Hi, I'd like us to do a new soldering kit for schools and hobby shops: a little wheeled robot frog that obeys claps. Pupils of about 14 build it in a workshop and then drive it over a table or a smooth floor. Each clap moves it one step on: forward, stop, turn left, stop, turn right, stop. It has to hear a clap from 2 m away, and the pupil must be able to adjust how touchy it is. It should look like a frog from above and sit like one, nose up. A metre of floor should take it between 5 and 15 seconds, so that they can keep up with the clapping.

Built, with its wires, it has to fit a school storage tray compartment 130 long, 140 wide and 100 mm high, and weigh no more than 320 g with batteries. Shops stock 9 V blocks and AA cells, so pick from those, with nothing above 9 V anywhere. One set should last a half-day workshop, say 4 hours of driving. Changing any battery may take a screwdriver but no soldering.

Plan on 20,000 kits a year at no more than €8 each to make, batteries not included. We're a small kit maker with our own press shop and moulding room, but the moulding machines take nothing over 60 mm across, and I don't want to pay for left and right versions of expensive tools. The buyer has a soldering iron and ordinary hand tools. No glue.

# The design

**What it has to push**

I size everything at the 320 g limit, a weight of 3.1 N. Rolling straight on a smooth floor takes almost nothing. The hard case is the turn. I want to steer by stopping one rear wheel and driving the other, because that needs no steering gear, only two motors that switch on and off. The robot then swings about the stopped wheel.

Three wheels stand firmly on any table, where four would need a hinge or a spring to do so. The third wheel could be a swivelling castor, but that adds a pivot and its bearing, and €8 leaves little for either. If it is fixed straight ahead, its tyre scrubs sideways in each turn. With the heavy parts ahead of the rear axle I expect about 36 % of the weight on it, 1.1 N. At a friction of 0.8 and a 63 mm wheelbase the scrub takes 1.1 × 0.8 × 63 = 55 N mm. The driven tyre works at a track of 121.5 mm, so it must push with at least 0.46 N. That is cheap enough to live with, so the front wheel stays fixed.

**Speed and gearing**

A small 3 V brushed motor, 21 mm across, gives 0.5 mN m at 3,300 rpm and runs free at 4,400. The rear tyres are 37.8 mm across. Three gear stages, 10 teeth into 36 and twice 14 into 36, make 23.8 to 1: a metre in under 4 s, which is too fast, and at rated torque just enough push to turn. A fourth stage of 14 into 36 makes 61.2 to 1. The wheel then turns at 54 to 72 rpm, and a metre takes 9.4 to 7.0 s. At 0.9 efficiency per mesh the wheel gets 0.5 × 61.2 × 0.66 = 20 mN m, or 1.06 N at the tyre. But the tyre carries 1.0 N and slips at 0.8 N, so the turn gets 97 N mm about the stopped wheel, 1.75 times the scrub.

At stall, 1.96 mN m, the last pinion carries 34 mN m at a 3.5 mm pitch radius, 9.7 N. On 2 mm of face at module 0.5 the tooth root sees about 9.7 / (2 × 0.5 × 0.35) = 28 MPa, which acetal stands: it yields at about 65, and rated torque brings only 7.

**Two supplies**

Two motors under load draw 0.26 A. From a 9 V block of 0.55 Ah, with the electronics on it too, that would last about 2 hours, and the workshop lasts 4. So two AA cells of 2.5 Ah drive the motors, and the 9 V block feeds only the microphone, amplifier and step counter, 25 mA at most. A slide switch cuts the 9 V. The motor transistors then lose their base current, so one small switch stops everything. A trimmer on the board sets the sensitivity.

**Fitting it under a frog**

The chassis is a plate 89 by 114 mm with a frog's outline. Our moulding machines can't take it, so it is 3 mm plywood, routed and painted. The motors could lie across, parallel to the axle, but a 25 mm can beside a gearbox 30 mm wide takes 55 mm, and only 42 are free between the 9 V block's clip and the plane of a wheel. I lay them lengthwise, 58 mm apart. That leaves 37 mm between the cans, and the block in its clip takes 33.8. The AA cells lie on top, and the round 60 mm board stands over them on two 21 mm brass posts. The cells' tops stay 1.25 mm below the tails of the board's pins.

Lengthwise motors need a right-angle mesh. Bevel gears must be set along both shafts. A face gear cares only about its own position, because the motor pinion is a plain spur 5 mm long and the crown teeth cover 0.9 mm of it. The motor may sit a few tenths forward or back. So it is a face gear.

**One gearbox, used twice**

The frame is symmetric, so one tool makes both. I could still build the gearboxes as mirror images, but then the motors must turn opposite ways for forward travel, and the buyer has two builds to follow. I use the same gearbox on both sides, shifted across and not mirrored. Both motors then turn the same way for forward travel and are wired alike. The axle runs right through the frame, so the wheel can sit on either side of it. It has knurls for the output gear in both positions, so it too is one piece.

The frame is stamped from 0.6 mm steel and does several jobs. Its front is a cradle whose leaning lips hold the motor. A folded tab stops the motor's face and seats its boss in a V. Two cheeks, 30 mm apart outside, carry a 2 mm countershaft and the 3 mm axle, 12.5 mm apart. A folded rear wall locks the cheeks with two T-heads. The shaft holes are reamed together after folding. Two drawn collars fit blind holes in the plate and set the frame straight.

All the toothed wheels lie left of the motor's axis. Two of the gears have long plain hubs that reach the right-hand cheek, which saves loose spacers and leaves room for the leads. On the two shafts the face, red and green gears run loose, and the output gear is pressed on. They are moulded in acetal for its low friction, and the motor pinion in nylon, which stretches over the shaft. Nylon pads pressed on its ends keep the countershaft in. Nothing is glued, so the press bores are held to ±0.035 mm.

**Front legs**

Nose up by 25° puts the front axle about 44 mm below the plate. A moulded fork would need its own tool. Two legs bent from 0.8 mm stainless spring wire need none, and they look like forelegs. Each has an eye round a screw, one coil, and a hook round the axle screw. The front wheel runs on a nylon sleeve that takes the nut's clamping force, so the nut can be tight and the wheel still turns.

The 9 V clip is 0.4 mm spring steel. I give it two ears, so that the wire eyes bear on steel and not on plywood, and two catches that stand 0.3 mm in front of the motors' end caps.

**Bought parts, leads and assembly**

Motors, cell holder, O-ring tyres, screws and electronic parts are bought. Four twisted pairs end in sockets on 1.3 mm pins. The motor and 9 V pairs come up through two 5 mm holes in the plate, and every pair loops over the board's rear edge.

Posts, clip and legs go on first, while the screws and nuts under the plate can still be reached. The gearboxes follow, each already assembled, then the cell holder, front wheel, rear wheels, cells and board. The 9 V block slides in last, from the nose.

**Check against the brief**

- Size: met, within 130 × 140 × 100 mm. 125 mm wide and about 86 high to the top of the trimmer; about 101 long over the hard parts and 116 over the lead loops.
- Mass: met, about 280 g of 320: batteries 92, motors 38, gearbox frames about 40, the other modelled parts about 90, and 20 allowed for the electronics still to be laid out.
- Frog shape and seat: met, by the plate's outline and the 25° stance.
- Speed: met by calculation with fresh cells, 7.0 to 9.4 s per metre. How far it slows as they fade is to be tested: 15 s is reached at 1.4 V on an unloaded motor and 2.2 V at rated torque, and the transistor's drop has yet to be worked out.
- Running time: 2.5 / 0.26 = 9.6 h from the cells and 22 h from the block on paper; to be tested, since the motors slow as the cells fade.
- Voltage: met at the rated 9 V; a fresh block reads a little more off load, so I still have to ask you whether your limit means the rated voltage.
- Clap at 2 m, the six steps and the range of the sensitivity trimmer: to be tested. The amplifier, counter and motor transistors aren't on the modelled board yet and must be laid out first.
- Battery change: met. The block pulls out by hand. The AA cells sit under the board, so two screws come out and it swings back on its leads.
- Moulding limit: met, the largest piece that we mould is 33.2 mm across, of 60 allowed.
- No left and right tools: met. Only the wire legs are handed, and they need no tool.
- No glue: met. How easily a pupil presses the pieces on and crimps the sockets with ordinary hand tools is to be tested. That the axle's press fits hold 79 mN m at stall isn't shown: their grip at the loosest bore, after creep, must be calculated.
- Cost: not costed; every piece must be priced against the €8 before release. The single gearbox design, wire legs, fixed front wheel and plywood plate serve it.

Some weak spots stay open. The wire legs will take a set if someone leans hard on the nose, and need a stop to limit their travel. The first mesh has little overlap, a contact ratio of about 1.3 by estimate. The lead sockets aren't keyed, so a pair can be plugged in backwards; each pair needs a keyed housing. The robot can't reverse, and the gears are open to dust and hair.

The hair I can't leave at that, because a pupil who bends over the running frog could get long hair wound in. Safety from hair is therefore missed. Before the kit is sold, the gears and the turning axles must be covered, and a trial with loose hair strands must show that nothing is drawn in. The model doesn't have these covers yet: its gears and axles are still open.

The covers' shape and fastening have to be worked out. The gears hang 2 mm below the cheeks, 12 mm of each axle lies bare between the cheek and the rear wheel, and its inner end stands 4 mm out of the other cheek. The leads go in at the front, close to the face gear, so a cover must let them pass and still keep hair out. It must leave the gearbox nuts within reach of a spanner, or go on after them, and hold without glue. I want one cover that serves both sides, no more than 60 mm across if we mould it, and its price has to fit into the €8.

design.py (build123d, millimetres) builds the pieces and their assembly, and ends with product, the parts list, where each made piece names the folder of its shop programs. Its other words: bodies: what moves as one, the first standing still; joins: how the copies of a body hold; joints: a tree, each at 0 in the pose drawn; holds_by: the pair that keeps a setting, or hand, or load; couples: gears, screws, belts and cables; rolls: how it runs on the floor; cables: drawn only; order: each copy with the way it comes from, and how far; show: about six seconds of the product at work; along: threaded on before the wire is fixed; yearly: how many are made in a year; spec: the ratings, loads, sizes and flows of such a product; drives: what moves each axis; tolerances: datums, sizes and fits that matter, by piece. Part 1 of 2:

FILE: design.py
"""Turning Frog: a three-wheeled soldering-kit robot that steps through forward, left and right at each clap."""

from math import acos, atan2, copysign, cos, degrees, pi, radians, sin, tan

from build123d import *


# Places are in the chassis's own frame: x back from the nose, y to the robot's right, z up from the plate's underside.
LEFT, RIGHT = -1, 1
SIDES = (LEFT, RIGHT)
STANCE = 25  # the frog sits nose up by this angle
WHEELBASE = 63  # along the floor
AXLE_X = 69
SHAFT_DROP = 12  # motor, countershaft and axle lie this far under the plate

# Plate
PLATE_T = 3
NOSE, BROW, PEAK = (0.5, 0), (5.5, 27.5), (2.5, 33.5)
JOWL, NOTCH = (18, 42), [(33.5, 48.5), (39, 44), (45, 46.5), (40.5, 50.5)]
FLANK, HIP = (52, 53), [(63, 55), (64, 56.5), (83, 57), (84, 44)]
TAIL = (89.5, 0)
PLATE_INNER_R = 1.2  # the router's corners
PLATE_OUTER_R = 0.6
M3_HOLE, M2_HOLE = 3.2, 2.2
FORK_SCREW = (10, 18.5)
POST_AT = (50, 21)
CLIP_SCREW_X = 55
WIRE_HOLE_D = 5
WIRE_HOLES = {LEFT: (64.5, -21), RIGHT: (52, 36.5)}
PILOT_D = 1.4  # for the cell holder's tapping screw
PEG_HOLE_DEPTH, PRONG_HOLE_DEPTH = 1.2, 2.2  # blind from below, for the gearboxes' pegs and the fork legs' prongs

# Gearbox frame
GEARBOX_Y = 29
FRAME_T, FRAME_R = 0.6, 0.6
CHEEK_X, CHEEK_W, CHEEK_H = (40, 80.5), 30, 19.5
CRADLE_X, CRADLE_PLAY = (16.5, 37.5), 0.1
LIP_ANGLE, LIP_L = 35, 6.5
GRIP = 0.03  # the lips of cradle and clip are drawn this far into what they hold
CRADLE_FREE = 1.3  # degrees that each wall closes without a motor: 0.4 at the lip, which presses with 6 N
NECK_W = 19
FOOT_X, FOOT_REACH = (49.5, 66), 22.5
SLOT_Y, SLOT_L = 19, 4
INNER_SLOT_X, OUTER_SLOT_X = 53.5, 61
WINDOW_X, SPINE_W, RELIEF_H = (46.5, 67), 9, 2
SPINE_HOLE_X, SPINE_HOLE_D = 56, 3
# The cheeks fold from the front strap; a wall then folds up from the rear strap, and its two T-heads lock them
TIE_X, TIE_H, TIE_NECK_Z, TIE_HEAD_Z, TIE_HEAD_W = 79, 11, (6.5, 9), 4.5, 1.5
TIE_PLAY, TIE_SWING = 0.05, 0.3  # beside each cheek, and in its notch
STOP_W, STOP_H, STOP_SLIT, STOP_WINDOW_X = 8, 10.5, 0.7, (29.5, 41.5)  # a tab stops the motor's face, and seats its boss in a V
DIMPLE_X, DIMPLE_D = 20, 2
PEG_X, PEG_D, PEG_H = (25.5, 73), 3, 0.9  # two drawn collars set the frame straight on the plate
FRAME_CORNER_R = 1.5

# Motor, size 140
MOTOR_D, MOTOR_L, MOTOR_X = 21, 25, 40
MOTOR_STEP_D, MOTOR_STEP_L = 18.5, 3
MOTOR_CAP_L = 3
MOTOR_BOSS_D, MOTOR_BOSS_L = 6.15, 1.7
CAP_BOSS_D, CAP_BOSS_L, CAP_LOBE_W = 9.5, 2, 8
MOTOR_SHAFT_D, MOTOR_SHAFT_L, MOTOR_TAIL_L = 2, 10, 3
TAG_Y, TAG_SIZE, TAG_POCKET = 7.5, (0.3, 2.2, 3), (3.4, 3.4, 1)
MOTOR_EDGE_R, CAP_EDGE_R, CAP_INSET, MOTOR_BORE = 0.7, 0.4, 0.1, 2.04
MOTOR_VENT_D, MOTOR_VENT_PITCH, MOTOR_VENT_DEPTH = 2, 10, 1
DIMPLE_H = SHAFT_DROP - MOTOR_D / 2 - FRAME_T  # the motor lies on the dimple and in the V

# Gears: 10 into 36, then three times 14 into 36, which is 61.2 to 1
MODULE = 0.5
PRESSURE_ANGLE, SHIFT, BACKLASH = 20, 0.3, 0.08
MOTOR_TEETH, PINION_TEETH, WHEEL_TEETH = 10, 14, 36
COUNTER_X = AXLE_X - MODULE * (PINION_TEETH + WHEEL_TEETH) / 2
GEAR_W, MOTOR_PINION_L = 2, 5
CROWN_RADII, CROWN_TIP, CROWN_ROOT, CROWN_DISC = (8.6, 9.5), 2.15, 3.35, 1.25  # tip and root from the motor's axis
HUB_D, OUTPUT_HUB_D, HUB_DRAFT = 5.3, 7, 0.5
# In both gearboxes the toothed wheels lie close together left of the motor, and the leads pass to its right, over plain hubs.
# The crown's thrust shuts the two small gaps, and the first mesh then runs at a contact ratio of 1.3
GEAR_GAP, END_PLAY, WHEEL_GAP, PINION_W = 0.05, 0.3, 0.7, 3
CHEEK_INSIDE = CHEEK_W / 2 - FRAME_T
LEFT_END, RIGHT_END = CHEEK_INSIDE - GEAR_GAP, END_PLAY - CHEEK_INSIDE
FACE_AT = CROWN_ROOT  # each wheel's right face, leftward from the motor's axis
RED_AT, GREEN_AT, OUTPUT_AT = (FACE_AT + CROWN_DISC + WHEEL_GAP + k * (GEAR_W + WHEEL_GAP) for k in range(3))
THRUST_W, GEAR_DISH_R, GEAR_DISH = 0.7, 5, 0.6  # a ring bears on the next gear, and a dish clears its teeth and its gate
BORE_LAND = 14  # the long-hubbed gears run on this much of their bores
LEAD_IN = 0.3

# Shafts and pads
COUNTER_D, COUNTER_L = 2, 40
AXLE_D, AXLE_L = 3, 52
SHAFT_CHAMFER = 0.3
COUNTER_BORE, AXLE_BORE = 2.1, 3.1  # running fits; the axle runs straight in the cheeks, with a drop of oil
PINION_BORE, PAD_BORE, AXLE_PRESS_BORE = 1.92, 1.95, 2.92  # press fits, the last two on knurls
PINION_RELIEF_D = 1.98  # the pinion is tight all round, and four flats take up the scatter; its hub stretches 1.6 %
PRESS_BAND = 0.035  # the press bores are held to this either way, and their core pins are ground to suit
PAD_D, PAD_L, PAD_RIM_D, PAD_RIM_L, PAD_PLAY = 5.6, 4.8, 4, 0.4, 0.1

# Wheels; the tyres are O-rings, which thin as they are stretched on
OVER_WHEELS = 125
REAR_SEAT_D, REAR_FLANGE_D, REAR_W, REAR_CORD = 32, 33.2, 3.5, 2.9
FRONT_SEAT_D, FRONT_FLANGE_D, FRONT_W, FRONT_CORD = 22.4, 23.5, 2.8, 1.95
WHEEL_WEB, WHEEL_RIM, WHEEL_DRAFT = 2, 1.8, 2  # the hollow side
REAR_HUB_D, FRONT_HUB_D, WHEEL_HUB_L = 6.2, 8, 3
WHEEL_EYE_D, WHEEL_FLOOR = 2, 0.9  # the axle stops on a floor with a small hole
WHEEL_DISH_R, WHEEL_DISH = (2.7, 11.3), 0.2  # a shallow ring in the rear wheel's face
REAR_R, FRONT_R = REAR_SEAT_D / 2 + REAR_CORD, FRONT_SEAT_D / 2 + FRONT_CORD
AXLE_END = OVER_WHEELS / 2 - WHEEL_FLOOR

# Front axle and fork
WASHER_D, WASHER_T = 10, 0.5
SPACER_D, SPACER_L = 6, 3
SLEEVE_D, FRONT_BORE = 4.8, 5  # the spacer runs on through the wheel as its journal, so that the nut clamps the hooks and leaves the wheel free
FRONT_PLAY = 0.15  # on each side of the wheel
WASHER_Y = FRONT_W / 2 + FRONT_PLAY
LEG_D = 0.8
SLEEVE_L = WASHER_T + 2 * WASHER_Y + WHEEL_HUB_L
HOOK_Y = WASHER_Y + WASHER_T + SPACER_L + LEG_D / 2
LEG_RAKE, LEG_SPLAY = 60, 21  # from the plate, and outward
HOOK_R, HOOK_WRAP, HOOK_NECK = 1.95, 230, 55  # the neck is narrower than the axle screw
HOOK_TAIL, HOOK_SHANK, LEG_SHIN = 9, 4.5, 14
COIL_R, COIL_ANGLE, COIL_BENDS, COIL_TWIST, COIL_ROLL = 5, 405, 4, 4, -5
EYE_R, PRONG_X, PRONG_L = 2, 14.2, 1.4  # the eye ends in a prong, which keys the leg in the battery clip
LEG_BEND_R = 1.4
COIL_WIND_UP = 7  # degrees that the robot's weight winds the coil up; the leg is drawn as it stands

# Posts and board
POST_AF, POST_L, POST_THREAD_L = 5, 21, 7.5
M3, M3_CORE = 3, 2.5
BOARD_D, BOARD_T, BOARD_X = 60, 1.6, 45
BOARD_HOLES = [(POST_AT[0] - BOARD_X, side * POST_AT[1]) for side in SIDES]
# Parts that stand on the board: x and y from its middle, and how they are turned
MIC_AT, SWITCH_AT, TRIMMER_AT = (21.5, -2.2, 90), (22.5, -12.9, 61), (-15.6, -18, 15)
MIC_D, MIC_H, MIC_LIFT, MIC_FELT_D, MIC_PINS = 9.7, 6.7, 2.5, 8.8, [(-1.27, 0), (1.27, 0)]
SWITCH_SIZE, LEVER_SIZE, SWITCH_TRAVEL, SWITCH_PINS = (11.6, 4, 5), (2.5, 2, 2), 2.5, [(-2.5, 0), (0, 0), (2.5, 0)]
TRIMMER_D, TRIMMER_H, WAFER_T, ROTOR_D, TRIMMER_PINS = 9.6, 13, 0.8, 9, [(-0.65, 2.5), (0.65, 0), (-0.65, -2.5)]
MIC_EDGE_R, MIC_FELT_T, LEVER_SINK, UNIT_PLAY = 0.25, 0.2, 1, 0.05
WAFER_FOOT, RIVET_D, TRACK_TAG, WIPER_TAG = (6, 4.5), 2.5, (3.6, 1.8), (9, 4)  # the foot's width and height, and the lengths and widths of the tags
ROTOR_DISH, ROTOR_SLOT, ROTOR_T = [(3.1, 0.6), (2.9, 1.5), (2.3, 1.5), (2, 1), (0, 1)], (0.8, 3.6, 1), 0.4
LEAD_D, LEAD_HOLE, LEAD_TAIL = 0.5, 0.9, 1.5
PIN_D, PIN_H, PIN_HOLE, PIN_COLLAR = 1.3, 5.5, 1.4, (2.2, 0.8)
SOCKET_D, SOCKET_L, SOCKET_LIFT, SOCKET_WAIST, SOCKET_CRIMP_L = 2.1, 7, 1, (1.7, 1), 1.1
PIN_X, PIN_Y, PIN_PITCH = 15.5, 5, 4
PINS = [(PIN_X + PIN_PITCH * row, PIN_Y + PIN_PITCH * pair) for pair in range(4) for row in range(2)]

# Cells, IEC LR6, and their holder
CELL_D, CELL_L, CELL_NIP, CELL_BASE, CELL_EDGE_R = 14.5, 50.5, (5, 1.2), (10, 0.3), 0.7
CELL_GROOVE = (5.4, 0.6, 0.3)  # round the plus terminal: radius, width, depth
CELL_Y, BAY_D = 7.4, 14.6
HOLDER_X, HOLDER_L, HOLDER_W, HOLDER_H = 39.75, 58.5, 31.5, 17.5
HOLDER_FOOT, HOLDER_FLOOR, HOLDER_END = 2.3, 1.4, 1.4
HOLDER_SIDE_H, HOLDER_SCOOP_H, HOLDER_CATCH, HOLDER_SLIT = 13.7, 8.5, 0.4, 1.5
HOLDER_HOLE_X = CLIP_SCREW_X - HOLDER_X
HOLDER_SEAT = 1.2  # under the heads of its two screws
CELL_Z = HOLDER_FOOT + HOLDER_FLOOR + BAY_D / 2
EYELET_D, EYELET_HEAD, EYELET_T = 3.6, (5.6, 8), 0.5
EYELET_WALL, EYELET_ROLL = 0.3, 0.4
CONTACT_WIRE, CONTACT_T, CONTACT_W = 0.6, 0.3, 6
SPRING_R, SPRING_TURNS, SPRING_CONE, SPRING_SET = 3.7, 3.5, 15, 0.2  # it is drawn this far into the cell's base
HOLDER_EDGE_R, HOLDER_SCOOP_X, HOLDER_WINDOW = 1.5, (7, 13), (3, 8)
HOLDER_FOOT_D, HOLDER_FOOT_PITCH, HOLDER_BOSS_D, HOLDER_SEAT_D = 3, (52.5, 21.5), 8, 6.2

# 9 V battery, IEC 6LR61 at its largest, 48.5 over the studs, with its snap and the clip that holds it
BATTERY_W, BATTERY_H, BATTERY_L, BATTERY_R, BATTERY_X = 26.5, 17.5, 46.2, 2.2, 3
STUD_PITCH, STUD_D, STUD_L = 12.7, 5.8, 2.3
SNAP_SEAM = (0.5, 0.4)  # the welded edge of its cover: width, thickness
BATTERY_RIM, BATTERY_RIM_H = 1.3, 0.5  # the jacket is crimped over both ends
SNAP_SIZE, SNAP_EDGE_R, SNAP_GAP, BATTERY_CHAMFER = (26, 14, 4), 1.5, 0.5, 0.5
CLIP_T, CLIP_R, CLIP_INSIDE = 0.4, 2.4, 33
CLIP_X, CLIP_FLOOR_W, CLIP_TAIL_W, CLIP_END = (20.5, 37.5), 26, 12.4, 59
CLIP_LIP_ANGLE, CLIP_LIP_L = 40, 7
CLIP_FREE = 14  # degrees that each jaw closes without a battery: it presses the largest with 20 N, and the smallest, 24.5 x 15.5, with 8 N
CLIP_RAMP_Z, CLIP_RAMP = 11.5, 1.4  # the lips' front edges slope back, and the battery wedges them open with 30 N at most
EAR_X, EAR_Y, PRONG_SLOT = (6.5, 16), 22, (2, 1)  # two ears lie under the fork screws, as steel seats for the legs
ARM_END, CATCH_Y, CATCH_H, CATCH_R, CATCH_PLAY = 12, (23.5, 27.5), 5.5, 1.6, 0.3  # each runs on to a catch in front of a motor's end cap

# Fasteners and leads
M3_NUT, M2_NUT = (5.5, 2.4), (4, 1.6)  # across flats, height
M3_HEAD = (5.6, 2.4)
WIRE_D, TWIST_PITCH, WIRE_BEND, WIRE_LEVEL, WIRE_STRIP = 1.3, 16, 3.9, 5, 1
WIRE_LAY, WIRE_COLOURS = 0.55 * WIRE_D, ("#d8322a plastic", "black plastic")

BASE = (Align.CENTER, Align.CENTER, Align.MIN)
TOP = (Align.CENTER, Align.CENTER, Align.MAX)
REARWARD = (Align.MIN, Align.CENTER, Align.MIN)


def polar(radius, angle):
    return radius * cos(radians(angle)), radius * sin(radians(angle))


def mirrored(points):
    return [(x, -y) for x, y in points]


def outline(points, plane=Plane.XZ):
    """A closed polygon; on the XZ plane its points are (radius, z) of something round."""
    with BuildSketch(plane) as section:
        with BuildLine():
            Polyline(points, close=True)
        make_face()
    return section.sketch


def span(limits):
    return limits[1] - limits[0]


def middle(limits):
    return (limits[0] + limits[1]) / 2


# ---------------------------------------------------------------- plate

def plate_outline():
    with BuildSketch() as frog:
        with BuildLine() as edge:
            ThreePointArc(PEAK, JOWL, NOTCH[0])
            Polyline(NOTCH)
            ThreePointArc(NOTCH[-1], FLANK, HIP[0])
            Polyline(HIP)
            Line(BROW, PEAK)
            mirror(edge.line, Plane.XZ)
            ThreePointArc(BROW, NOSE, *mirrored([BROW]))
            ThreePointArc(HIP[-1], TAIL, *mirrored([HIP[-1]]))
        make_face()
        for corners, radius in (([BROW, NOTCH[1], NOTCH[2], HIP[0], HIP[3]], PLATE_INNER_R), ([PEAK, NOTCH[0], NOTCH[3], HIP[1], HIP[2]], PLATE_OUTER_R)):
            fillet([frog.vertices().sort_by_distance(corner)[0] for corner in corners + mirrored(corners)], radius)
    return frog.sketch


M3_HOLES = [(x, side * y) for x, y in (FORK_SCREW, POST_AT) for side in SIDES]
GEARBOX_HOLES = [(x, side * (GEARBOX_Y + y)) for side in SIDES for x, y in ((INNER_SLOT_X, -SLOT_Y), (OUTER_SLOT_X, SLOT_Y))]
M2_HOLES = GEARBOX_HOLES + [(CLIP_SCREW_X, 0)]
PILOT_AT = (HOLDER_X - HOLDER_HOLE_X, 0)
PEGS = [(x, side * GEARBOX_Y) for side in SIDES for x in PEG_X]
PRONGS = [(PRONG_X, side * (FORK_SCREW[1] + EYE_R)) for side in SIDES]


def make_plate():
    with BuildPart() as plate:
        extrude(plate_outline(), PLATE_T, dir=(0, 0, 1))
        for places, d in ((M3_HOLES, M3_HOLE), (M2_HOLES, M2_HOLE), (WIRE_HOLES.values(), WIRE_HOLE_D), ([PILOT_AT], PILOT_D)):
            with Locations(*places):
                Hole(d / 2)
        for places, d, depth in ((PEGS, M3_HOLE, PEG_HOLE_DEPTH), (PRONGS, PILOT_D, PRONG_HOLE_DEPTH)):
            with Locations(*places):
                Cylinder(d / 2, depth, align=BASE, mode=Mode.SUBTRACT)
    return plate.part


# ---------------------------------------------------------------- sheet metal: z runs down from the plate, as the pieces hang

def folded(corners, thickness, radius, plane):
    """The section of a folded strip, from the corners of its middle line."""
    with BuildSketch(plane) as section:
        with BuildLine():
            FilletPolyline(corners, radius=radius + thickness / 2)
        trace(line_width=thickness)
    return section.sketch


def upstand(face_x, height, root_x, thickness, radius, y=0):
    """The section of a tab that is folded from the floor; face_x is the outside of its bend."""
    x = face_x + copysign(thickness / 2, root_x - face_x)
    return folded([(x, height), (x, thickness / 2), (root_x, thickness / 2)], thickness, radius, Plane.XZ.offset(y))


def jaws(half_width, centre, radius, angle, length, thickness):
    """The corners of a channel whose lips lean in by the angle and press on a round of that centre and radius."""
    wall = half_width + thickness / 2
    knee = centre[1] + (radius - GRIP + thickness / 2 - (wall - centre[0]) * cos(radians(angle))) / sin(radians(angle))
    half = [(wall, thickness / 2), (wall, knee), (wall - length * sin(radians(angle)), knee + length * cos(radians(angle)))]
    return [(-y, z) for y, z in half[::-1]] + half


CHEEK_Y = (CHEEK_W - FRAME_T) / 2
CHEEKS = [(-CHEEK_Y, CHEEK_H), (-CHEEK_Y, FRAME_T / 2), (CHEEK_Y, FRAME_T / 2), (CHEEK_Y, CHEEK_H)]
CRADLE = jaws(MOTOR_D / 2 + CRADLE_PLAY, (0, SHAFT_DROP), MOTOR_D / 2, LIP_ANGLE, LIP_L, FRAME_T)
CLIP = jaws(CLIP_INSIDE / 2, (BATTERY_W / 2 - BATTERY_R, CLIP_T + BATTERY_H - BATTERY_R), BATTERY_R, CLIP_LIP_ANGLE, CLIP_LIP_L, CLIP_T)
SHAFT_HOLES = {COUNTER_X: COUNTER_BORE, AXLE_X: AXLE_BORE}
TIE_Y, TIE_HEAD_Y = CHEEK_INSIDE - TIE_PLAY, CHEEK_W / 2 + TIE_PLAY
NOTCH_X, NOTCH_Z = TIE_X - TIE_SWING, (TIE_NECK_Z[0] - TIE_SWING, TIE_NECK_Z[1] + TIE_PLAY)
CATCH_X = MOTOR_X - MOTOR_L - CATCH_PLAY


def make_gearbox_frame():
    with BuildPart() as frame:
        extrude(folded(CRADLE, FRAME_T, FRAME_R, Plane.YZ.offset(CRADLE_X[0])), span(CRADLE_X), dir=(1, 0, 0))
        fillet(frame.edges().filter_by(Plane.YZ).group_by(Axis.Z)[-1], FRAME_CORNER_R)
        with Locations((middle((CRADLE_X[1], CHEEK_X[0])), 0, 0)):
            Box(CHEEK_X[0] - CRADLE_X[1], NECK_W, FRAME_T, align=BASE)
        extrude(folded(CHEEKS, FRAME_T, FRAME_R, Plane.YZ.offset(CHEEK_X[0])), span(CHEEK_X), dir=(1, 0, 0))
        fillet(frame.edges().filter_by(Axis.Y).filter_by_position(Axis.Z, CHEEK_H, CHEEK_H), FRAME_CORNER_R)
        with Locations((WINDOW_X[0], 0, 0)):  # the feet are cut from the floor, and leave a window on each side of a spine
            Box(span(CHEEK_X), CHEEK_W, RELIEF_H, align=REARWARD, mode=Mode.SUBTRACT)
            Box(span(WINDOW_X), SPINE_W, FRAME_T, align=REARWARD)
        for side in SIDES:
            foot = [(side * CHEEK_Y, RELIEF_H), (side * CHEEK_Y, FRAME_T / 2), (side * FOOT_REACH, FRAME_T / 2)]
            extrude(folded(foot, FRAME_T, FRAME_R, Plane.YZ.offset(FOOT_X[0])), span(FOOT_X), dir=(1, 0, 0))
        toes = frame.edges().filter_by(Axis.Z).group_by(Axis.Y)
        fillet(toes[0] + toes[-1], FRAME_CORNER_R)
        # rear strap and tie wall
        with Locations((NOTCH_X, 0, NOTCH_Z[0])):
            Box(CHEEK_X[1] - NOTCH_X, CHEEK_W, span(NOTCH_Z), align=REARWARD, mode=Mode.SUBTRACT)
        extrude(upstand(TIE_X + FRAME_T, TIE_H, WINDOW_X[1], FRAME_T, FRAME_R), TIE_Y, both=True)
        with BuildSketch(Plane.YZ.offset(TIE_X)):
            with Locations((0, middle(TIE_NECK_Z))):
                Rectangle(2 * TIE_HEAD_Y, span(TIE_NECK_Z))
            with Locations((0, middle((TIE_HEAD_Z, TIE_H)))), GridLocations(2 * TIE_HEAD_Y + TIE_HEAD_W, 0, 2, 1):
                Rectangle(TIE_HEAD_W, TIE_H - TIE_HEAD_Z)
        extrude(amount=FRAME_T)
        # the motor's stop and seat
        with Locations((STOP_WINDOW_X[0], 0, 0)):
            Box(span(STOP_WINDOW_X), STOP_W + 2 * STOP_SLIT, FRAME_T, align=REARWARD, mode=Mode.SUBTRACT)
        extrude(upstand(MOTOR_X, STOP_H, STOP_WINDOW_X[1], FRAME_T, FRAME_R), STOP_W / 2, both=True)
        with BuildSketch(Plane.YZ.offset(MOTOR_X)):
            with Locations((0, SHAFT_DROP)):
                RectangleRounded(MOTOR_BOSS_D, MOTOR_BOSS_D, FRAME_CORNER_R, rotation=45)
        extrude(amount=FRAME_T, mode=Mode.SUBTRACT)
        for z, mode in ((FRAME_T, Mode.ADD), (0, Mode.SUBTRACT)):
            with Locations((DIMPLE_X, 0, z)):
                Cone(DIMPLE_D / 2 + DIMPLE_H, DIMPLE_D / 2, DIMPLE_H, align=BASE, mode=mode)
        with Locations(*[(x, 0) for x in PEG_X]):
            Cylinder(PEG_D / 2, PEG_H, align=TOP)
            Cylinder((PEG_D - FRAME_T) / 2, 2 * PEG_H, mode=Mode.SUBTRACT)
        with BuildSketch():
            with Locations(*[(x, side * SLOT_Y) for x in (INNER_SLOT_X, OUTER_SLOT_X) for side in SIDES]):
                SlotOverall(SLOT_L, M2_HOLE)
            with Locations((SPINE_HOLE_X, 0)):
                Circle(SPINE_HOLE_D / 2)
        extrude(amount=FRAME_T, mode=Mode.SUBTRACT)
        with BuildSketch(Plane.XZ):
            for x, d in SHAFT_HOLES.items():
                with Locations((x, SHAFT_DROP)):
                    Circle(d / 2)
        extrude(amount=CHEEK_W, both=True, mode=Mode.SUBTRACT)
    return frame.part


def make_battery_clip():
    with BuildPart() as clip:
        extrude(folded(CLIP, CLIP_T, CLIP_R, Plane.YZ.offset(CLIP_X[0])), span(CLIP_X), dir=(1, 0, 0))
        ramp = [(CLIP_X[0], CLIP_RAMP_Z), (CLIP_X[0] + CLIP_RAMP * BATTERY_H, CLIP_RAMP_Z + BATTERY_H), (CLIP_X[0], CLIP_RAMP_Z + BATTERY_H)]
        extrude(outline(ramp), BATTERY_W, both=True, mode=Mode.SUBTRACT)
        with BuildSketch() as floor:  # the arms, the ears, the floor, and a tail between the gearboxes' feet
            with Locations((EAR_X[0], 0)):
                for end, width in ((ARM_END, 2 * CATCH_Y[1]), (EAR_X[1], 2 * EAR_Y), (CLIP_X[1], CLIP_FLOOR_W), (CLIP_END, CLIP_TAIL_W)):
                    Rectangle(end - EAR_X[0], width, align=(Align.MIN, Align.CENTER))
            corners = floor.vertices().group_by(Axis.X)
            fillet(corners[0] + corners[-1], FRAME_CORNER_R)
        extrude(amount=CLIP_T)
        for side in SIDES:
            extrude(upstand(CATCH_X, CATCH_H, ARM_END, CLIP_T, CATCH_R, side * middle(CATCH_Y)), span(CATCH_Y) / 2, both=True)
        with BuildSketch():
            with Locations((CLIP_SCREW_X, 0)):
                Circle(M2_HOLE / 2)
            with Locations(*[(FORK_SCREW[0], side * FORK_SCREW[1]) for side in SIDES]):
                Circle(M3_HOLE / 2)
            with Locations(*[(x - (PRONG_SLOT[0] - PRONG_SLOT[1]) / 2, y) for x, y in PRONGS]):
                SlotOverall(*PRONG_SLOT)
        extrude(amount=CLIP_T, mode=Mode.SUBTRACT)
    return clip.part


# ---------------------------------------------------------------- gears: z runs to the robot's left from the big wheel's right face

def half_tooth(teeth, shift, radius):
    """Half the angle that an involute tooth takes up at a radius, in degrees."""
    pressure = radians(PRESSURE_ANGLE)
    here = acos(min(MODULE * teeth / 2 * cos(pressure) / radius, 1))
    thickness = MODULE * (pi / 2 + 2 * shift * tan(pressure)) - BACKLASH / 2
    return degrees(thickness / (MODULE * teeth) + tan(pressure) - pressure - tan(here) + here)


def spur(teeth, shift, z=0):
    """Involute teeth with round roots. A wheel has a tooth on the x axis and a pinion a gap, so that they mesh as they stand."""
    pitch_r, step = MODULE * teeth / 2, 360 / teeth
    base, tip, root = pitch_r * cos(radians(PRESSURE_ANGLE)), pitch_r + MODULE * (1 + shift), pitch_r - MODULE * (1.25 - shift)
    flank = [(r, half_tooth(teeth, shift, r)) for r in (base, (2 * base + tip) / 3, tip)]
    with BuildSketch(Plane.XY.offset(z)) as gear:
        with BuildLine():
            for k in range(teeth):
                at = step * (k if teeth == WHEEL_TEETH else k + 0.5)
                rise, fall = ([polar(r, at + way * half) for r, half in flank] for way in (-1, 1))
                ThreePointArc(rise)
                Line(rise[-1], fall[-1])
                ThreePointArc(fall)
                ThreePointArc(fall[0], polar(root, at + step / 2), polar(base, at + step - flank[0][1]))
        make_face()
    return gear.sketch


def crown_section(radius):
    """A face gear's tooth at one radius: the rack that the motor's pinion rolls on there."""
    rolling = radius * MOTOR_TEETH / WHEEL_TEETH
    slope = tan(acos(MODULE * MOTOR_TEETH / 2 * cos(radians(PRESSURE_ANGLE)) / rolling))
    half = rolling * radians(180 / MOTOR_TEETH - half_tooth(MOTOR_TEETH, SHIFT, rolling)) - BACKLASH / 2
    flank = [(half + (depth - rolling) * slope, depth - FACE_AT) for depth in (CROWN_ROOT, CROWN_TIP)]
    return outline(flank + [(-y, z) for y, z in flank[::-1]], Plane.YZ.offset(radius))


def hub(d, root, end):
    """The section of a hub that tapers from its root to its end."""
    return outline([(0, root), (d / 2, root), (d / 2 - abs(end - root) * tan(radians(HUB_DRAFT)), end), (0, end)])


def bore(d, low, high, land=None):
    """The section of a bore with a lead-in at each end; one with a land widens below it, through the long hub."""
    mouth = [(d / 2 + (high - land - low) * tan(radians(HUB_DRAFT)), low), (d / 2, high - land)] if land else [(d / 2 + LEAD_IN, low), (d / 2, low + LEAD_IN)]
    return outline([(0, low), *mouth, (d / 2, high - LEAD_IN), (d / 2 + LEAD_IN, high), (0, high)])


def dish(bore_d):
    inner = bore_d / 2 + THRUST_W
    return outline([(inner, 0), (GEAR_DISH_R, 0), (GEAR_DISH_R - GEAR_DISH, GEAR_DISH), (inner + GEAR_DISH / 4, GEAR_DISH)])


def make_motor_pinion():
    with BuildPart() as pinion:
        extrude(spur(MOTOR_TEETH, SHIFT), MOTOR_PINION_L)
        revolve(bore(PINION_BORE, 0, MOTOR_PINION_L), mode=Mode.SUBTRACT)
        with BuildSketch():
            Circle(PINION_RELIEF_D / 2)
            Rectangle(PINION_BORE, PINION_BORE, mode=Mode.INTERSECT)
        extrude(amount=MOTOR_PINION_L, mode=Mode.SUBTRACT)
    return pinion.part


def make_face_gear():
    low, high = RIGHT_END - FACE_AT, GREEN_AT - GEAR_GAP - FACE_AT
    with BuildPart() as tooth:
        loft([crown_section(radius) for radius in CROWN_RADII])
    with BuildPart() as gear:
        Cylinder(CROWN_RADII[1] + GEAR_GAP, CROWN_DISC, align=BASE)
        revolve(hub(HUB_D, 0, low))
        fillet(gear.edges().filter_by(GeomType.CIRCLE).filter_by_position(Axis.Z, 0, 0).sort_by(SortBy.RADIUS)[0], CROWN_DISC / 3)
        with PolarLocations(0, WHEEL_TEETH):
            add(tooth.part)
        extrude(spur(PINION_TEETH, SHIFT, CROWN_DISC), high - CROWN_DISC)
        revolve(bore(COUNTER_BORE, low, high, BORE_LAND), mode=Mode.SUBTRACT)
    return gear.part


def make_red_gear():
    low, high = RIGHT_END - RED_AT, OUTPUT_AT - GEAR_GAP - RED_AT
    with BuildPart() as gear:
        extrude(spur(WHEEL_TEETH, -SHIFT), GEAR_W)
        extrude(spur(PINION_TEETH, SHIFT, GEAR_W), high - GEAR_W)
        revolve(hub(HUB_D, 0, low))
        revolve(bore(AXLE_BORE, low, high, BORE_LAND), mode=Mode.SUBTRACT)
    return gear.part


def make_green_gear():
    shoulder, high = GEAR_W + PINION_W, LEFT_END - GREEN_AT
    with BuildPart() as gear:
        extrude(spur(WHEEL_TEETH, -SHIFT), GEAR_W)
        extrude(spur(PINION_TEETH, SHIFT, GEAR_W), PINION_W)
        revolve(hub(HUB_D, shoulder, high))
        revolve(dish(COUNTER_BORE), mode=Mode.SUBTRACT)
        revolve(bore(COUNTER_BORE, 0, high), mode=Mode.SUBTRACT)
    return gear.part


def make_output_gear():
    high = LEFT_END - OUTPUT_AT
    with BuildPart() as gear:
        extrude(spur(WHEEL_TEETH, -SHIFT), GEAR_W)
        revolve(hub(OUTPUT_HUB_D, GEAR_W, high))
        revolve(dish(AXLE_PRESS_BORE), mode=Mode.SUBTRACT)
        revolve(bore(AXLE_PRESS_BORE, 0, high), mode=Mode.SUBTRACT)
    return gear.part


def shaft(d, length):
    with BuildPart() as rod:
        Cylinder(d / 2, length, align=BASE)
        chamfer(rod.edges().filter_by(GeomType.CIRCLE), SHAFT_CHAMFER)
    return rod.part


def make_countershaft():
    """It is knurled under the pads."""
    return shaft(COUNTER_D, COUNTER_L)


def make_axle():
    """z runs inboard from the wheel's end. It is knurled under the wheel, and at the output gear's place in either gearbox."""
    return shaft(AXLE_D, AXLE_L)


def make_pad():
    """Keeps the countershaft in; its raised rim, at z = 0, faces the cheek."""
    with BuildPart() as pad:
        revolve(hub(PAD_D, PAD_RIM_L, PAD_L))
        Cylinder(PAD_RIM_D / 2, PAD_RIM_L, align=BASE)
        fillet(pad.edges().group_by(Axis.Z)[-1], LEAD_IN)
        revolve(bore(PAD_BORE, 0, PAD_L), mode=Mode.SUBTRACT)
    return pad.part


# ---------------------------------------------------------------- wheels: the flat face lies on z = 0, the hollow side and hub above it

def tyre(seat_d, cord):
    with BuildPart() as ring:
        Torus((seat_d + cord) / 2, cord / 2)
    return ring.part


def wheel_section(seat_d, flange_d, width, hub_d):
    inside, lean = seat_d / 2 - WHEEL_RIM, tan(radians(WHEEL_DRAFT))
    top = width + WHEEL_HUB_L
    return outline([(0, 0), (flange_d / 2, 0), (flange_d / 2, width), (inside + (width - WHEEL_WEB) * lean, width), (inside, WHEEL_WEB),
                    (hub_d / 2, WHEEL_WEB), (hub_d / 2 - (top - WHEEL_WEB) * lean, top), (0, top)])


def make_rear_wheel():
    top = REAR_W + WHEEL_HUB_L
    with BuildPart() as wheel:
        revolve(wheel_section(REAR_SEAT_D, REAR_FLANGE_D, REAR_W, REAR_HUB_D))
        fillet(wheel.edges().filter_by(GeomType.CIRCLE).filter_by_position(Axis.Z, WHEEL_WEB, WHEEL_WEB), WHEEL_WEB / 4)
        with Locations((0, 0, REAR_W / 2)):
            add(make_rear_tyre(), mode=Mode.SUBTRACT)
        inner, outer = WHEEL_DISH_R
        revolve(outline([(inner, 0), (outer, 0), (outer - WHEEL_DISH, WHEEL_DISH), (inner + WHEEL_DISH, WHEEL_DISH)]), mode=Mode.SUBTRACT)
        with Locations((0, 0, top)):
            CounterSinkHole(AXLE_PRESS_BORE / 2, AXLE_PRESS_BORE / 2 + LEAD_IN, top - WHEEL_FLOOR, counter_sink_angle=90)
            Hole(WHEEL_EYE_D / 2)
    return wheel.part


def make_front_wheel():
    with BuildPart() as wheel:
        revolve(wheel_section(FRONT_SEAT_D, FRONT_FLANGE_D, FRONT_W, FRONT_HUB_D))
        fillet(wheel.edges().filter_by(GeomType.CIRCLE).filter_by_position(Axis.Z, WHEEL_WEB, WHEEL_WEB), WHEEL_WEB / 4)
        with Locations((0, 0, FRONT_W / 2)):
            add(make_front_tyre(), mode=Mode.SUBTRACT)
        revolve(bore(FRONT_BORE, 0, FRONT_W + WHEEL_HUB_L), mode=Mode.SUBTRACT)
    return wheel.part


def make_spacer():
    """Its shoulder lies on z = 0, and its sleeve points to +z."""
    with BuildPart() as spacer:
        Cylinder(SLEEVE_D / 2, SLEEVE_L, align=BASE)
        chamfer(spacer.edges().group_by(Axis.Z)[-1], LEAD_IN / 2)
        revolve(hub(SPACER_D, 0, -SPACER_L))
        Hole(M3_HOLE / 2)
    return spacer.part


def make_rear_tyre():
    return tyre(REAR_SEAT_D, REAR_CORD)


def make_front_tyre():
    return tyre(FRONT_SEAT_D, FRONT_CORD)


# ---------------------------------------------------------------- fork

CHASSIS = Pos(0, 0, REAR_R) * Rot(0, STANCE, 0) * Pos(-AXLE_X, 0, SHAFT_DROP)
FRONT_AXLE = (CHASSIS.inverse() * Pos(-WHEELBASE, 0, FRONT_R)).position


def leg_path(side):
    """The middle line of a fork leg, edge by edge from the tip of its hook to the tip of its prong."""
    path = []

    def feed(length):
        path.append(Edge.make_line(path[-1] @ 1, path[-1] @ 1 + (path[-1] % 1) * length))

    def bend(angle, radius, about):
        start = path[-1] @ 1
        centre = start + about.cross(path[-1] % 1).normalized() * radius
        path.append(Edge.make_three_point_arc(*[centre + (start - centre).rotate(Axis((0, 0, 0), about), angle * part) for part in (0, 0.5, 1)]))

    def in_side_view(length, angle):
        x, z = polar(length, angle)
        return Vector(x, 0, z)

    across, outward = Vector(0, 1, 0), Vector(0, side, 0)
    # hook, worked back from where the shank leaves it
    wrap_start = LEG_RAKE + 90 + HOOK_WRAP
    neck = FRONT_AXLE + outward * HOOK_Y + in_side_view(HOOK_R + LEG_BEND_R, wrap_start)
    tail_end = neck - in_side_view(LEG_BEND_R, wrap_start - HOOK_NECK)
    path.append(Edge.make_line(tail_end + in_side_view(HOOK_TAIL, wrap_start - HOOK_NECK + 90), tail_end))
    bend(HOOK_NECK, LEG_BEND_R, -across)
    bend(HOOK_WRAP, HOOK_R, across)
    feed(HOOK_SHANK)
    # shin and coil
    bend(LEG_SPLAY, LEG_BEND_R, (path[-1] % 1).cross(outward))
    feed(LEG_SHIN)
    coil_axis = (path[-1] % 1).cross(in_side_view(1, LEG_RAKE + 90))
    for twist in [COIL_ROLL] + [COIL_TWIST] * (COIL_BENDS - 1):
        coil_axis = coil_axis.rotate(Axis((0, 0, 0), path[-1] % 1), -side * twist)
        bend(COIL_ANGLE / COIL_BENDS, COIL_R, coil_axis)
    # thigh, up to the clip's ear, the eye round the screw, and the prong
    start, rise = path[-1] @ 1, path[-1] % 1
    thigh = (-CLIP_T - LEG_D / 2 - start.Z) / rise.Z
    corner = start + rise * thigh
    to_screw = Vector(FORK_SCREW[0], side * FORK_SCREW[1], corner.Z) - corner
    lead = to_screw.normalized().rotate(Axis.Z, side * (90 - degrees(acos(EYE_R / to_screw.length))))
    setback = LEG_BEND_R * tan(radians(rise.get_angle(lead) / 2))
    feed(thigh - setback)
    bend(rise.get_angle(lead), LEG_BEND_R, rise.cross(lead))
    feed(to_screw.dot(lead) - setback)
    bend(degrees(atan2(side * lead.Y, lead.X)) % 360, EYE_R, Vector(0, 0, -side))
    feed(PRONG_X - FORK_SCREW[0] - LEG_BEND_R)
    bend(90, LEG_BEND_R, -across)
    feed(PRONG_L)
    return path


def make_left_leg():
    path = Wire(leg_path(LEFT))
    with BuildPart() as leg:
        with BuildSketch(Plane(path @ 0, z_dir=path % 0)):
            Circle(LEG_D / 2)
        sweep(path=path)
    return leg.part


def make_right_leg():
    with BuildPart() as leg:
        mirror(make_left_leg(), Plane.XZ)
    return leg.part


# ---------------------------------------------------------------- posts and board

def make_post():
    with BuildPart() as post:
        with BuildSketch():
            RegularPolygon(POST_AF / 2, 6, major_radius=False)
            Circle(M3_CORE / 2, mode=Mode.SUBTRACT)
        extrude(amount=POST_L)
        with Locations(Pos(0, 0, POST_L), Rot(180, 0, 0)):
            CounterSinkHole(M3 / 2, M3 / 2 + LEAD_IN / 2, POST_THREAD_L, counter_sink_angle=90)  # M3
    return post.part


def on_board(place):
    return Pos(place[0], place[1], BOARD_T) * Rot(0, 0, place[2])


def make_board():
    with BuildPart() as board:
        Cylinder(BOARD_D / 2, BOARD_T, align=BASE)
        with Locations(*BOARD_HOLES):
            Hole(M3_HOLE / 2)
        with Locations(*PINS):
            Hole(PIN_HOLE / 2)
        for place, leads in ((MIC_AT, MIC_PINS), (SWITCH_AT, SWITCH_PINS), (TRIMMER_AT, TRIMMER_PINS)):
            with Locations(on_board(place)), Locations(*leads):
                Hole(LEAD_HOLE / 2)
    return board.part


def leads(places, top):
    """The wire legs of a part that stands on the board, down through it."""
    with BuildPart() as legs:
        with Locations(*[(x, y, top) for x, y in places]):
            Cylinder(LEAD_D / 2, top + BOARD_T + LEAD_TAIL, align=TOP)
    return legs.part


def make_microphone():
    with BuildPart() as capsule:
        with Locations((0, 0, MIC_LIFT)):
            Cylinder(MIC_D / 2, MIC_H, align=BASE)
        fillet(capsule.edges().filter_by(GeomType.CIRCLE), MIC_EDGE_R)
        add(leads(MIC_PINS, MIC_LIFT))
    return capsule.part


def make_microphone_cloth():
    with BuildPart() as cloth:
        with Locations((0, 0, MIC_LIFT + MIC_H)):
            Cylinder(MIC_FELT_D / 2, MIC_FELT_T, align=BASE)
    return cloth.part


def make_switch_body():
    with BuildPart() as body:
        Box(*SWITCH_SIZE, align=BASE)
        with Locations((0, 0, SWITCH_SIZE[2])):
            Box(LEVER_SIZE[0] + SWITCH_TRAVEL + 2 * UNIT_PLAY, LEVER_SIZE[1] + 2 * UNIT_PLAY, LEVER_SINK + UNIT_PLAY, align=TOP, mode=Mode.SUBTRACT)
        add(leads(SWITCH_PINS, 0))
    return body.part


def make_switch_lever():
    with BuildPart() as lever:  # at "on"
        with Locations((SWITCH_TRAVEL / 2, 0, SWITCH_SIZE[2] - LEVER_SINK)):
            Box(LEVER_SIZE[0], LEVER_SIZE[1], LEVER_SIZE[2] + LEVER_SINK, align=BASE)
    return lever.part


def make_trimmer_wafer():
    """An open carbon trimmer that stands upright, its face toward -x."""
    with BuildPart() as wafer:
        with BuildSketch(Plane.YZ):
            flank = [(WAFER_FOOT[0] / 2, WAFER_FOOT[1]), (ROTOR_D / 2, TRIMMER_H)]
            Polygon(*flank, *[(-y, z) for y, z in flank[::-1]], align=None)
            with Locations((0, TRIMMER_H)):
                Circle(TRIMMER_D / 2)
                Circle(RIVET_D / 2, mode=Mode.SUBTRACT)
        extrude(amount=WAFER_T / 2, both=True)
    return wafer.part


def make_trimmer_legs():
    with BuildPart() as legs:
        tag_z = WAFER_FOOT[1] + TRACK_TAG[0] / 2
        add(leads(TRIMMER_PINS, tag_z + TRACK_TAG[1] / 2))
        with BuildSketch(Plane.YZ.offset(-WAFER_T / 2)):  # the tags at the ends of the track
            with Locations(*[(y, tag_z) for _, y in TRIMMER_PINS[::2]]):
                SlotOverall(*TRACK_TAG, rotation=90)
        extrude(amount=-LEAD_D)
        with BuildSketch(Plane.YZ.offset(WAFER_T / 2)):  # the wiper's back plate
            with Locations((0, TRIMMER_H - (WIPER_TAG[0] - WIPER_TAG[1]) / 2)):
                SlotOverall(*WIPER_TAG, rotation=90)
        extrude(amount=LEAD_D)
    return legs.part


def make_trimmer_rotor():
    """z runs out of the wafer's face."""
    with BuildPart() as rotor:
        rivet, back = RIVET_D / 2 - UNIT_PLAY, UNIT_PLAY - WAFER_T
        revolve(outline([(0, back), (rivet, back), (rivet, UNIT_PLAY), (ROTOR_D / 2, UNIT_PLAY), (ROTOR_D / 2, ROTOR_T), *ROTOR_DISH]))
        with Locations((0, 0, ROTOR_T)):
            Box(*ROTOR_SLOT, align=BASE, mode=Mode.SUBTRACT)  # for the screwdriver
    return rotor.part


def make_terminal_pin():
    with BuildPart() as pin:
        with Locations((0, 0, PIN_H)):
            Cylinder(PIN_D / 2, PIN_H + BOARD_T + LEAD_TAIL, align=TOP)
        chamfer(pin.edges().filter_by(GeomType.CIRCLE), LEAD_IN)
        Cylinder(PIN_COLLAR[0] / 2, PIN_COLLAR[1], align=BASE)
    return pin.part


def make_lead_socket():
    """A rolled spring barrel for the pin, a waist, and the crimp for the lead."""
    grip, crimp, (waist_d, waist_l) = PIN_H - SOCKET_LIFT, SOCKET_L - SOCKET_CRIMP_L, SOCKET_WAIST
    with BuildPart() as socket:
        revolve(outline([(PIN_D / 2, 0), (SOCKET_D / 2, 0), (SOCKET_D / 2, grip - waist_l), (waist_d / 2, grip), (waist_d / 2, grip + waist_l), (SOCKET_D / 2, crimp),
                         (SOCKET_D / 2, SOCKET_L), (WIRE_D / 2, SOCKET_L), (WIRE_D / 2, crimp), (0, crimp), (0, grip), (PIN_D / 2, grip)]))
    return socket.part


# ---------------------------------------------------------------- motor: the can's front lies on z = 0, the shaft points to +z

def make_motor_can():
    with BuildPart() as can:
        with Locations((0, 0, -MOTOR_STEP_L)):
            Cylinder(MOTOR_D / 2, MOTOR_L - MOTOR_STEP_L - MOTOR_CAP_L, align=TOP)
        fillet(can.edges().group_by(Axis.Z)[-1], MOTOR_EDGE_R)
        Cylinder(MOTOR_STEP_D / 2, MOTOR_STEP_L, align=TOP)
        fillet(can.edges().group_by(Axis.Z)[-1], MOTOR_EDGE_R)
        Cylinder(MOTOR_BOSS_D / 2, MOTOR_BOSS_L, align=BASE)
        with GridLocations(0, MOTOR_VENT_PITCH, 1, 2):
            Hole(MOTOR_VENT_D / 2, MOTOR_VENT_DEPTH)
        Hole(MOTOR_BORE / 2)
    return can.part


def make_motor_cap():
    with BuildPart() as cap:
        with Locations((0, 0, -MOTOR_L)):
            Cylinder(MOTOR_D / 2 - CAP_INSET, MOTOR_CAP_L, align=BASE)
        fillet(cap.edges().group_by(Axis.Z)[0], CAP_EDGE_R)
        with BuildSketch(Plane.XY.offset(-MOTOR_L)) as keyhole:  # the bearing's boss runs out to the rim
            Rectangle(CAP_LOBE_W, MOTOR_D, align=(Align.CENTER, Align.MAX))
            Circle(CAP_BOSS_D / 2)
            Circle(MOTOR_D / 2 - 2 * CAP_EDGE_R, mode=Mode.INTERSECT)
            fillet(keyhole.vertices().filter_by_position(Axis.Y, -MOTOR_D, 0), 2 * CAP_EDGE_R)
        extrude(amount=-CAP_BOSS_L)
        fillet(cap.edges().group_by(Axis.Z)[0], CAP_EDGE_R)
        with Locations(*[(side * TAG_Y, 0, -MOTOR_L) for side in SIDES]):
            Box(*TAG_POCKET, align=BASE, mode=Mode.SUBTRACT)  # the tags come out of two pockets
        Hole(MOTOR_BORE / 2, 2 * MOTOR_L)
    return cap.part


def make_motor_tags():
    with BuildPart() as tags:
        with Locations(*[(side * TAG_Y, 0, TAG_POCKET[2] - MOTOR_L) for side in SIDES]):
            Box(TAG_SIZE[0], TAG_SIZE[1], TAG_SIZE[2] + TAG_POCKET[2], align=TOP)
    return tags.part


def make_motor_shaft():
    with BuildPart() as rotor:
        with Locations((0, 0, -MOTOR_L - MOTOR_TAIL_L)):
            add(shaft(MOTOR_SHAFT_D, MOTOR_TAIL_L + MOTOR_L + MOTOR_SHAFT_L))
    return rotor.part


# ---------------------------------------------------------------- cells and battery

HOLDER_INSIDE = HOLDER_L / 2 - HOLDER_END
SPRING_ROOM = 2 * HOLDER_INSIDE - CONTACT_T - 2 * EYELET_T - CELL_L


def make_holder_tray():
    """Stands on low feet, over the heads of the gearboxes' inner screws."""
    floor = HOLDER_FOOT + HOLDER_FLOOR
    with BuildPart() as tray:
        with Locations((0, 0, HOLDER_FOOT)):
            Box(HOLDER_L, HOLDER_W, HOLDER_H - HOLDER_FOOT, align=BASE)
        fillet(tray.edges().filter_by(Axis.X).group_by(Axis.Z)[-1], CELL_D / 2)
        fillet(tray.edges().filter_by(Axis.X).group_by(Axis.Z)[0], HOLDER_EDGE_R)
        with BuildSketch(Plane.YZ):  # the side walls curl in over the cells' widest line
            with Locations((0, CELL_Z)):
                SlotCenterToCenter(2 * CELL_Y, BAY_D)
                Rectangle(2 * (CELL_Y - HOLDER_CATCH) + CELL_D, HOLDER_H, align=(Align.CENTER, Align.MIN))
        extrude(amount=HOLDER_INSIDE, both=True, mode=Mode.SUBTRACT)
        jaw = HOLDER_INSIDE - HOLDER_SLIT
        side_wall = [(HOLDER_INSIDE, HOLDER_H), (HOLDER_INSIDE, HOLDER_SCOOP_H), (jaw, HOLDER_SCOOP_H), (jaw, HOLDER_SIDE_H),
                     (HOLDER_SCOOP_X[1], HOLDER_SIDE_H), (HOLDER_SCOOP_X[0], HOLDER_SCOOP_H)]
        extrude(outline(side_wall + [(-x, z) for x, z in side_wall[::-1]]), HOLDER_W, both=True, mode=Mode.SUBTRACT)
        with GridLocations(*HOLDER_FOOT_PITCH, 2, 2):
            Cylinder(HOLDER_FOOT_D / 2, HOLDER_FOOT, align=BASE)
        with GridLocations(2 * HOLDER_HOLE_X, 0, 2, 1):
            Cylinder(HOLDER_BOSS_D / 2, HOLDER_FOOT, align=BASE)
        with Locations((0, 0, floor)), GridLocations(2 * HOLDER_HOLE_X, 0, 2, 1):
            CounterBoreHole(M2_HOLE / 2, HOLDER_SEAT_D / 2, floor - HOLDER_SEAT, floor)
        with BuildSketch(Plane.YZ):
            with Locations((0, CELL_Z)):
                with GridLocations(2 * CELL_Y, 0, 2, 1):
                    Circle(EYELET_D / 2)
                Rectangle(*HOLDER_WINDOW)
        extrude(amount=HOLDER_L, both=True, mode=Mode.SUBTRACT)
    return tray.part


def make_holder_eyelet():
    """z runs into the tray from the end wall's inner face."""
    outside, inside = EYELET_HEAD[0] / 2, EYELET_HEAD[1] / 2
    r, hole, back, face = EYELET_D / 2, EYELET_D / 2 - EYELET_WALL, -HOLDER_END, CONTACT_T + EYELET_T
    with BuildPart() as eyelet:
        revolve(outline([(hole, back - EYELET_ROLL), (outside - EYELET_WALL, back - EYELET_ROLL), (outside, back), (r, back), (r, CONTACT_T),
                         (inside, CONTACT_T), (inside, face), (hole, face)]))
    return eyelet.part


def make_holder_strips():
    """The link that joins the cells at the front, and a contact disc for each at the rear, where the leads are soldered to the eyelets."""
    with BuildPart() as strips:
        with BuildSketch(Plane.YZ.offset(-HOLDER_INSIDE)):
            with Locations((0, CELL_Z)):
                SlotCenterToCenter(2 * CELL_Y, CONTACT_W)
        extrude(amount=CONTACT_T)
        with BuildSketch(Plane.YZ.offset(HOLDER_INSIDE)):
            with Locations((0, CELL_Z)), GridLocations(2 * CELL_Y, 0, 2, 1):
                Circle(CONTACT_W / 2)
        extrude(amount=-CONTACT_T)
        with BuildSketch(Plane.YZ):
            with Locations((0, CELL_Z)), GridLocations(2 * CELL_Y, 0, 2, 1):
                Circle(EYELET_D / 2)
        extrude(amount=HOLDER_L, both=True, mode=Mode.SUBTRACT)
    return strips.part

def make_holder_spring():
    """Conical, squeezed between an eyelet and a cell's base."""
    height = SPRING_ROOM - CONTACT_T - CONTACT_WIRE + SPRING_SET
    coil = Helix(pitch=height / SPRING_TURNS, height=height, radius=SPRING_R, center=(0, 0, CONTACT_WIRE / 2), cone_angle=-SPRING_CONE)
    with BuildPart() as spring:
        with BuildSketch(Plane(coil @ 0, z_dir=coil % 0)):
            Circle(CONTACT_WIRE / 2)
        sweep(path=coil, is_frenet=True)
    return spring.part


def make_cell():
    """The sleeved can between the two terminals; the tip of the plus terminal lies on z = 0."""
    with BuildPart() as cell:
        with Locations((0, 0, CELL_NIP[1] + CELL_EDGE_R)):
            Cylinder(CELL_D / 2, CELL_L - CELL_NIP[1] - CELL_EDGE_R - CELL_BASE[1], align=BASE)
    return cell.part


def make_cell_terminals():
    with BuildPart() as terminals:
        with Locations((0, 0, CELL_NIP[1])):
            Cylinder(CELL_D / 2, CELL_EDGE_R, align=BASE)
        fillet(terminals.edges().group_by(Axis.Z)[0], CELL_EDGE_R / 2)
        radius, width, depth = CELL_GROOVE
        revolve(outline([(radius - width / 2, CELL_NIP[1]), (radius + width / 2, CELL_NIP[1]), (radius, CELL_NIP[1] + depth)]), mode=Mode.SUBTRACT)
        Cylinder(CELL_NIP[0] / 2, CELL_NIP[1], align=BASE)
        with Locations((0, 0, CELL_L)):
            Cylinder(CELL_BASE[0] / 2, CELL_BASE[1], align=TOP)
    return terminals.part


def make_battery():
    """Its top lies on z = 0, and its studs point to +z."""
    with BuildPart() as battery:
        with BuildSketch():
            RectangleRounded(BATTERY_W, BATTERY_H, BATTERY_R)
        extrude(amount=-BATTERY_L)
        chamfer(battery.edges().group_by(Axis.Z)[0] + battery.edges().group_by(Axis.Z)[-1], BATTERY_CHAMFER)
        with BuildSketch(Plane.XY, Plane.XY.offset(-BATTERY_L)):
            RectangleRounded(BATTERY_W - 2 * BATTERY_RIM, BATTERY_H - 2 * BATTERY_RIM, BATTERY_R - BATTERY_RIM)
        extrude(amount=BATTERY_RIM_H, both=True, mode=Mode.SUBTRACT)
        with Locations((0, 0, STUD_L)), GridLocations(STUD_PITCH, 0, 2, 1):
            Cylinder(STUD_D / 2, STUD_L + BATTERY_RIM_H, align=TOP)
    return battery.part


def make_battery_snap():
    with BuildPart() as snap:
        with BuildSketch(Plane.XY.offset(SNAP_GAP)):
            SlotOverall(*SNAP_SIZE[:2])
        extrude(amount=SNAP_SIZE[2] - SNAP_GAP)
        fillet(snap.edges().group_by(Axis.Z)[-1], SNAP_EDGE_R)
        with BuildSketch(Plane.XY.offset(SNAP_GAP)):
            SlotOverall(*[size + 2 * SNAP_SEAM[0] for size in SNAP_SIZE[:2]])
        extrude(amount=SNAP_SEAM[1])
        with GridLocations(STUD_PITCH, 0, 2, 1):
            Cylinder(STUD_D / 2, STUD_L, align=BASE, mode=Mode.SUBTRACT)
    return snap.part


# ---------------------------------------------------------------- fasteners

def pan_screw(d, length, head_d, head_h, point=None, flange=None):
    tip_d, tip_l = point or (0.76 * d, 0.12 * d)
    with BuildPart() as screw:
        Cylinder(head_d / 2, head_h, align=BASE)
        fillet(screw.edges().group_by(Axis.Z)[-1], 0.55 * head_h)
        if flange:
            Cylinder(flange[0] / 2, flange[1], align=BASE)
        revolve(outline([(0, 0), (d / 2, 0), (d / 2, tip_l - length), (tip_d / 2, -length), (0, -length)]))
        recess = [(-0.5 * d, head_h), (-0.15 * d, 0.35 * head_h), (0.15 * d, 0.35 * head_h), (0.5 * d, head_h)]
        for plane in (Plane.XZ, Plane.YZ):
            extrude(outline(recess, plane), 0.11 * d, both=True, mode=Mode.SUBTRACT)
    return screw.part


def hex_nut(d, flats, height, collar=0):
    with BuildPart() as nut:
        with BuildSketch():
            RegularPolygon(flats / 2, 6, major_radius=False)
        extrude(amount=height)
        edge = 0.06 * flats
        revolve(outline([(0, 0), (flats / 2, 0), (0.6 * flats, edge), (0.6 * flats, height - edge), (flats / 2, height), (0, height)]), mode=Mode.INTERSECT)
        if collar:
            with Locations((0, 0, height)):
                Cylinder(0.47 * flats, collar, align=BASE)
            fillet(nut.edges().group_by(Axis.Z)[-1], 0.5)
        Hole(d / 2)
    return nut.part


def washer(hole):
    with BuildPart() as ring:
        Cylinder(WASHER_D / 2, WASHER_T, align=BASE)
        Hole(hole / 2)
    return ring.part


def make_short_screw():
    return pan_screw(M3, 8, *M3_HEAD)


def make_axle_screw():
    return pan_screw(M3, 16, *M3_HEAD)


def make_gearbox_screw():
    return pan_screw(2, 10, 3.6, 1.8, flange=(5.8, 0.4))


def make_tapping_screw():
    return pan_screw(2, 4, 3.8, 1.6, point=(0.4, 1.6))


def make_m3_nut():
    return hex_nut(M3, *M3_NUT)


def make_m2_nut():
    return hex_nut(2, *M2_NUT)


def make_locknut():
    return hex_nut(M3, *M3_NUT, collar=1.6)


def make_washer():
    return washer(M3_HOLE)


def make_shim_washer():
    return washer(FRONT_BORE)


# ---------------------------------------------------------------- where things stand

def top_at(x, y, z):
    return CHASSIS * Pos(x, y, z)


def hung_at(x, y, z):
    return CHASSIS * Pos(x, y, z) * Rot(180, 0, 0)


def across_at(x, y, z, way):
    """z points across the robot, to that side."""
    return CHASSIS * Plane((x, y, z), x_dir=(1, 0, 0), z_dir=(0, way, 0)).location


def along_at(x, y, z, way):
    """z points to the tail (1) or the nose (-1)."""
    return CHASSIS * Plane((x, y, z), x_dir=(0, 1, 0), z_dir=(way, 0, 0)).location


def in_gearbox(side, x, leftward):
    return across_at(x, side * GEARBOX_Y - leftward, -SHAFT_DROP, LEFT)


def motor_at(side):
    return along_at(MOTOR_X, side * GEARBOX_Y, -SHAFT_DROP, 1)


def wheel_at(side):
    return across_at(AXLE_X, side * OVER_WHEELS / 2, -SHAFT_DROP, -side)


def on_front_axle(y, way):
    return across_at(FRONT_AXLE.X, y, FRONT_AXLE.Z, way)


def in_holder(side, end, inset):
    """On a cell's axis, inset from that end wall, with z pointing into the tray."""
    return along_at(HOLDER_X + end * (HOLDER_INSIDE - inset), side * CELL_Y, PLATE_T + CELL_Z, -end)


BOARD_Z = PLATE_T + POST_L
BOARD = top_at(BOARD_X, 0, BOARD_Z)
HOLDER = top_at(HOLDER_X, 0, PLATE_T)
BATTERY_Z = -CLIP_T - BATTERY_H / 2
BATTERY = along_at(BATTERY_X, 0, BATTERY_Z, -1)
SWITCH = BOARD * on_board(SWITCH_AT)
ROTOR = BOARD * on_board(TRIMMER_AT) * Plane((-WAFER_T / 2, 0, TRIMMER_H), x_dir=(0, 1, 0), z_dir=(-1, 0, 0)).location
CONTACT = CONTACT_T + EYELET_T  # the right cell's plus lies at the front, the left cell's at the rear

if __name__ == "__main__":
    frame, pad, post, axle, countershaft = make_gearbox_frame(), make_pad(), make_post(), make_axle(), make_countershaft()
    pinion, face_gear, red_gear, green_gear, output_gear = make_motor_pinion(), make_face_gear(), make_red_gear(), make_green_gear(), make_output_gear()
    motor_can, motor_cap, motor_tags, motor_shaft = make_motor_can(), make_motor_cap(), make_motor_tags(), make_motor_shaft()
    rear_wheel, rear_tyre = make_rear_wheel(), make_rear_tyre()
    eyelet, spring, cell, terminals = make_holder_eyelet(), make_holder_spring(), make_cell(), make_cell_terminals()
    pin, socket = make_terminal_pin(), make_lead_socket()
    short_screw, gearbox_screw, m3_nut, m2_nut = make_short_screw(), make_gearbox_screw(), make_m3_nut(), make_m2_nut()
    assembly = Compound(children=[
        CHASSIS * make_plate(),  # Plate-1
        *[hung_at(0, side * GEARBOX_Y, 0) * frame for side in SIDES],  # Gearbox frame
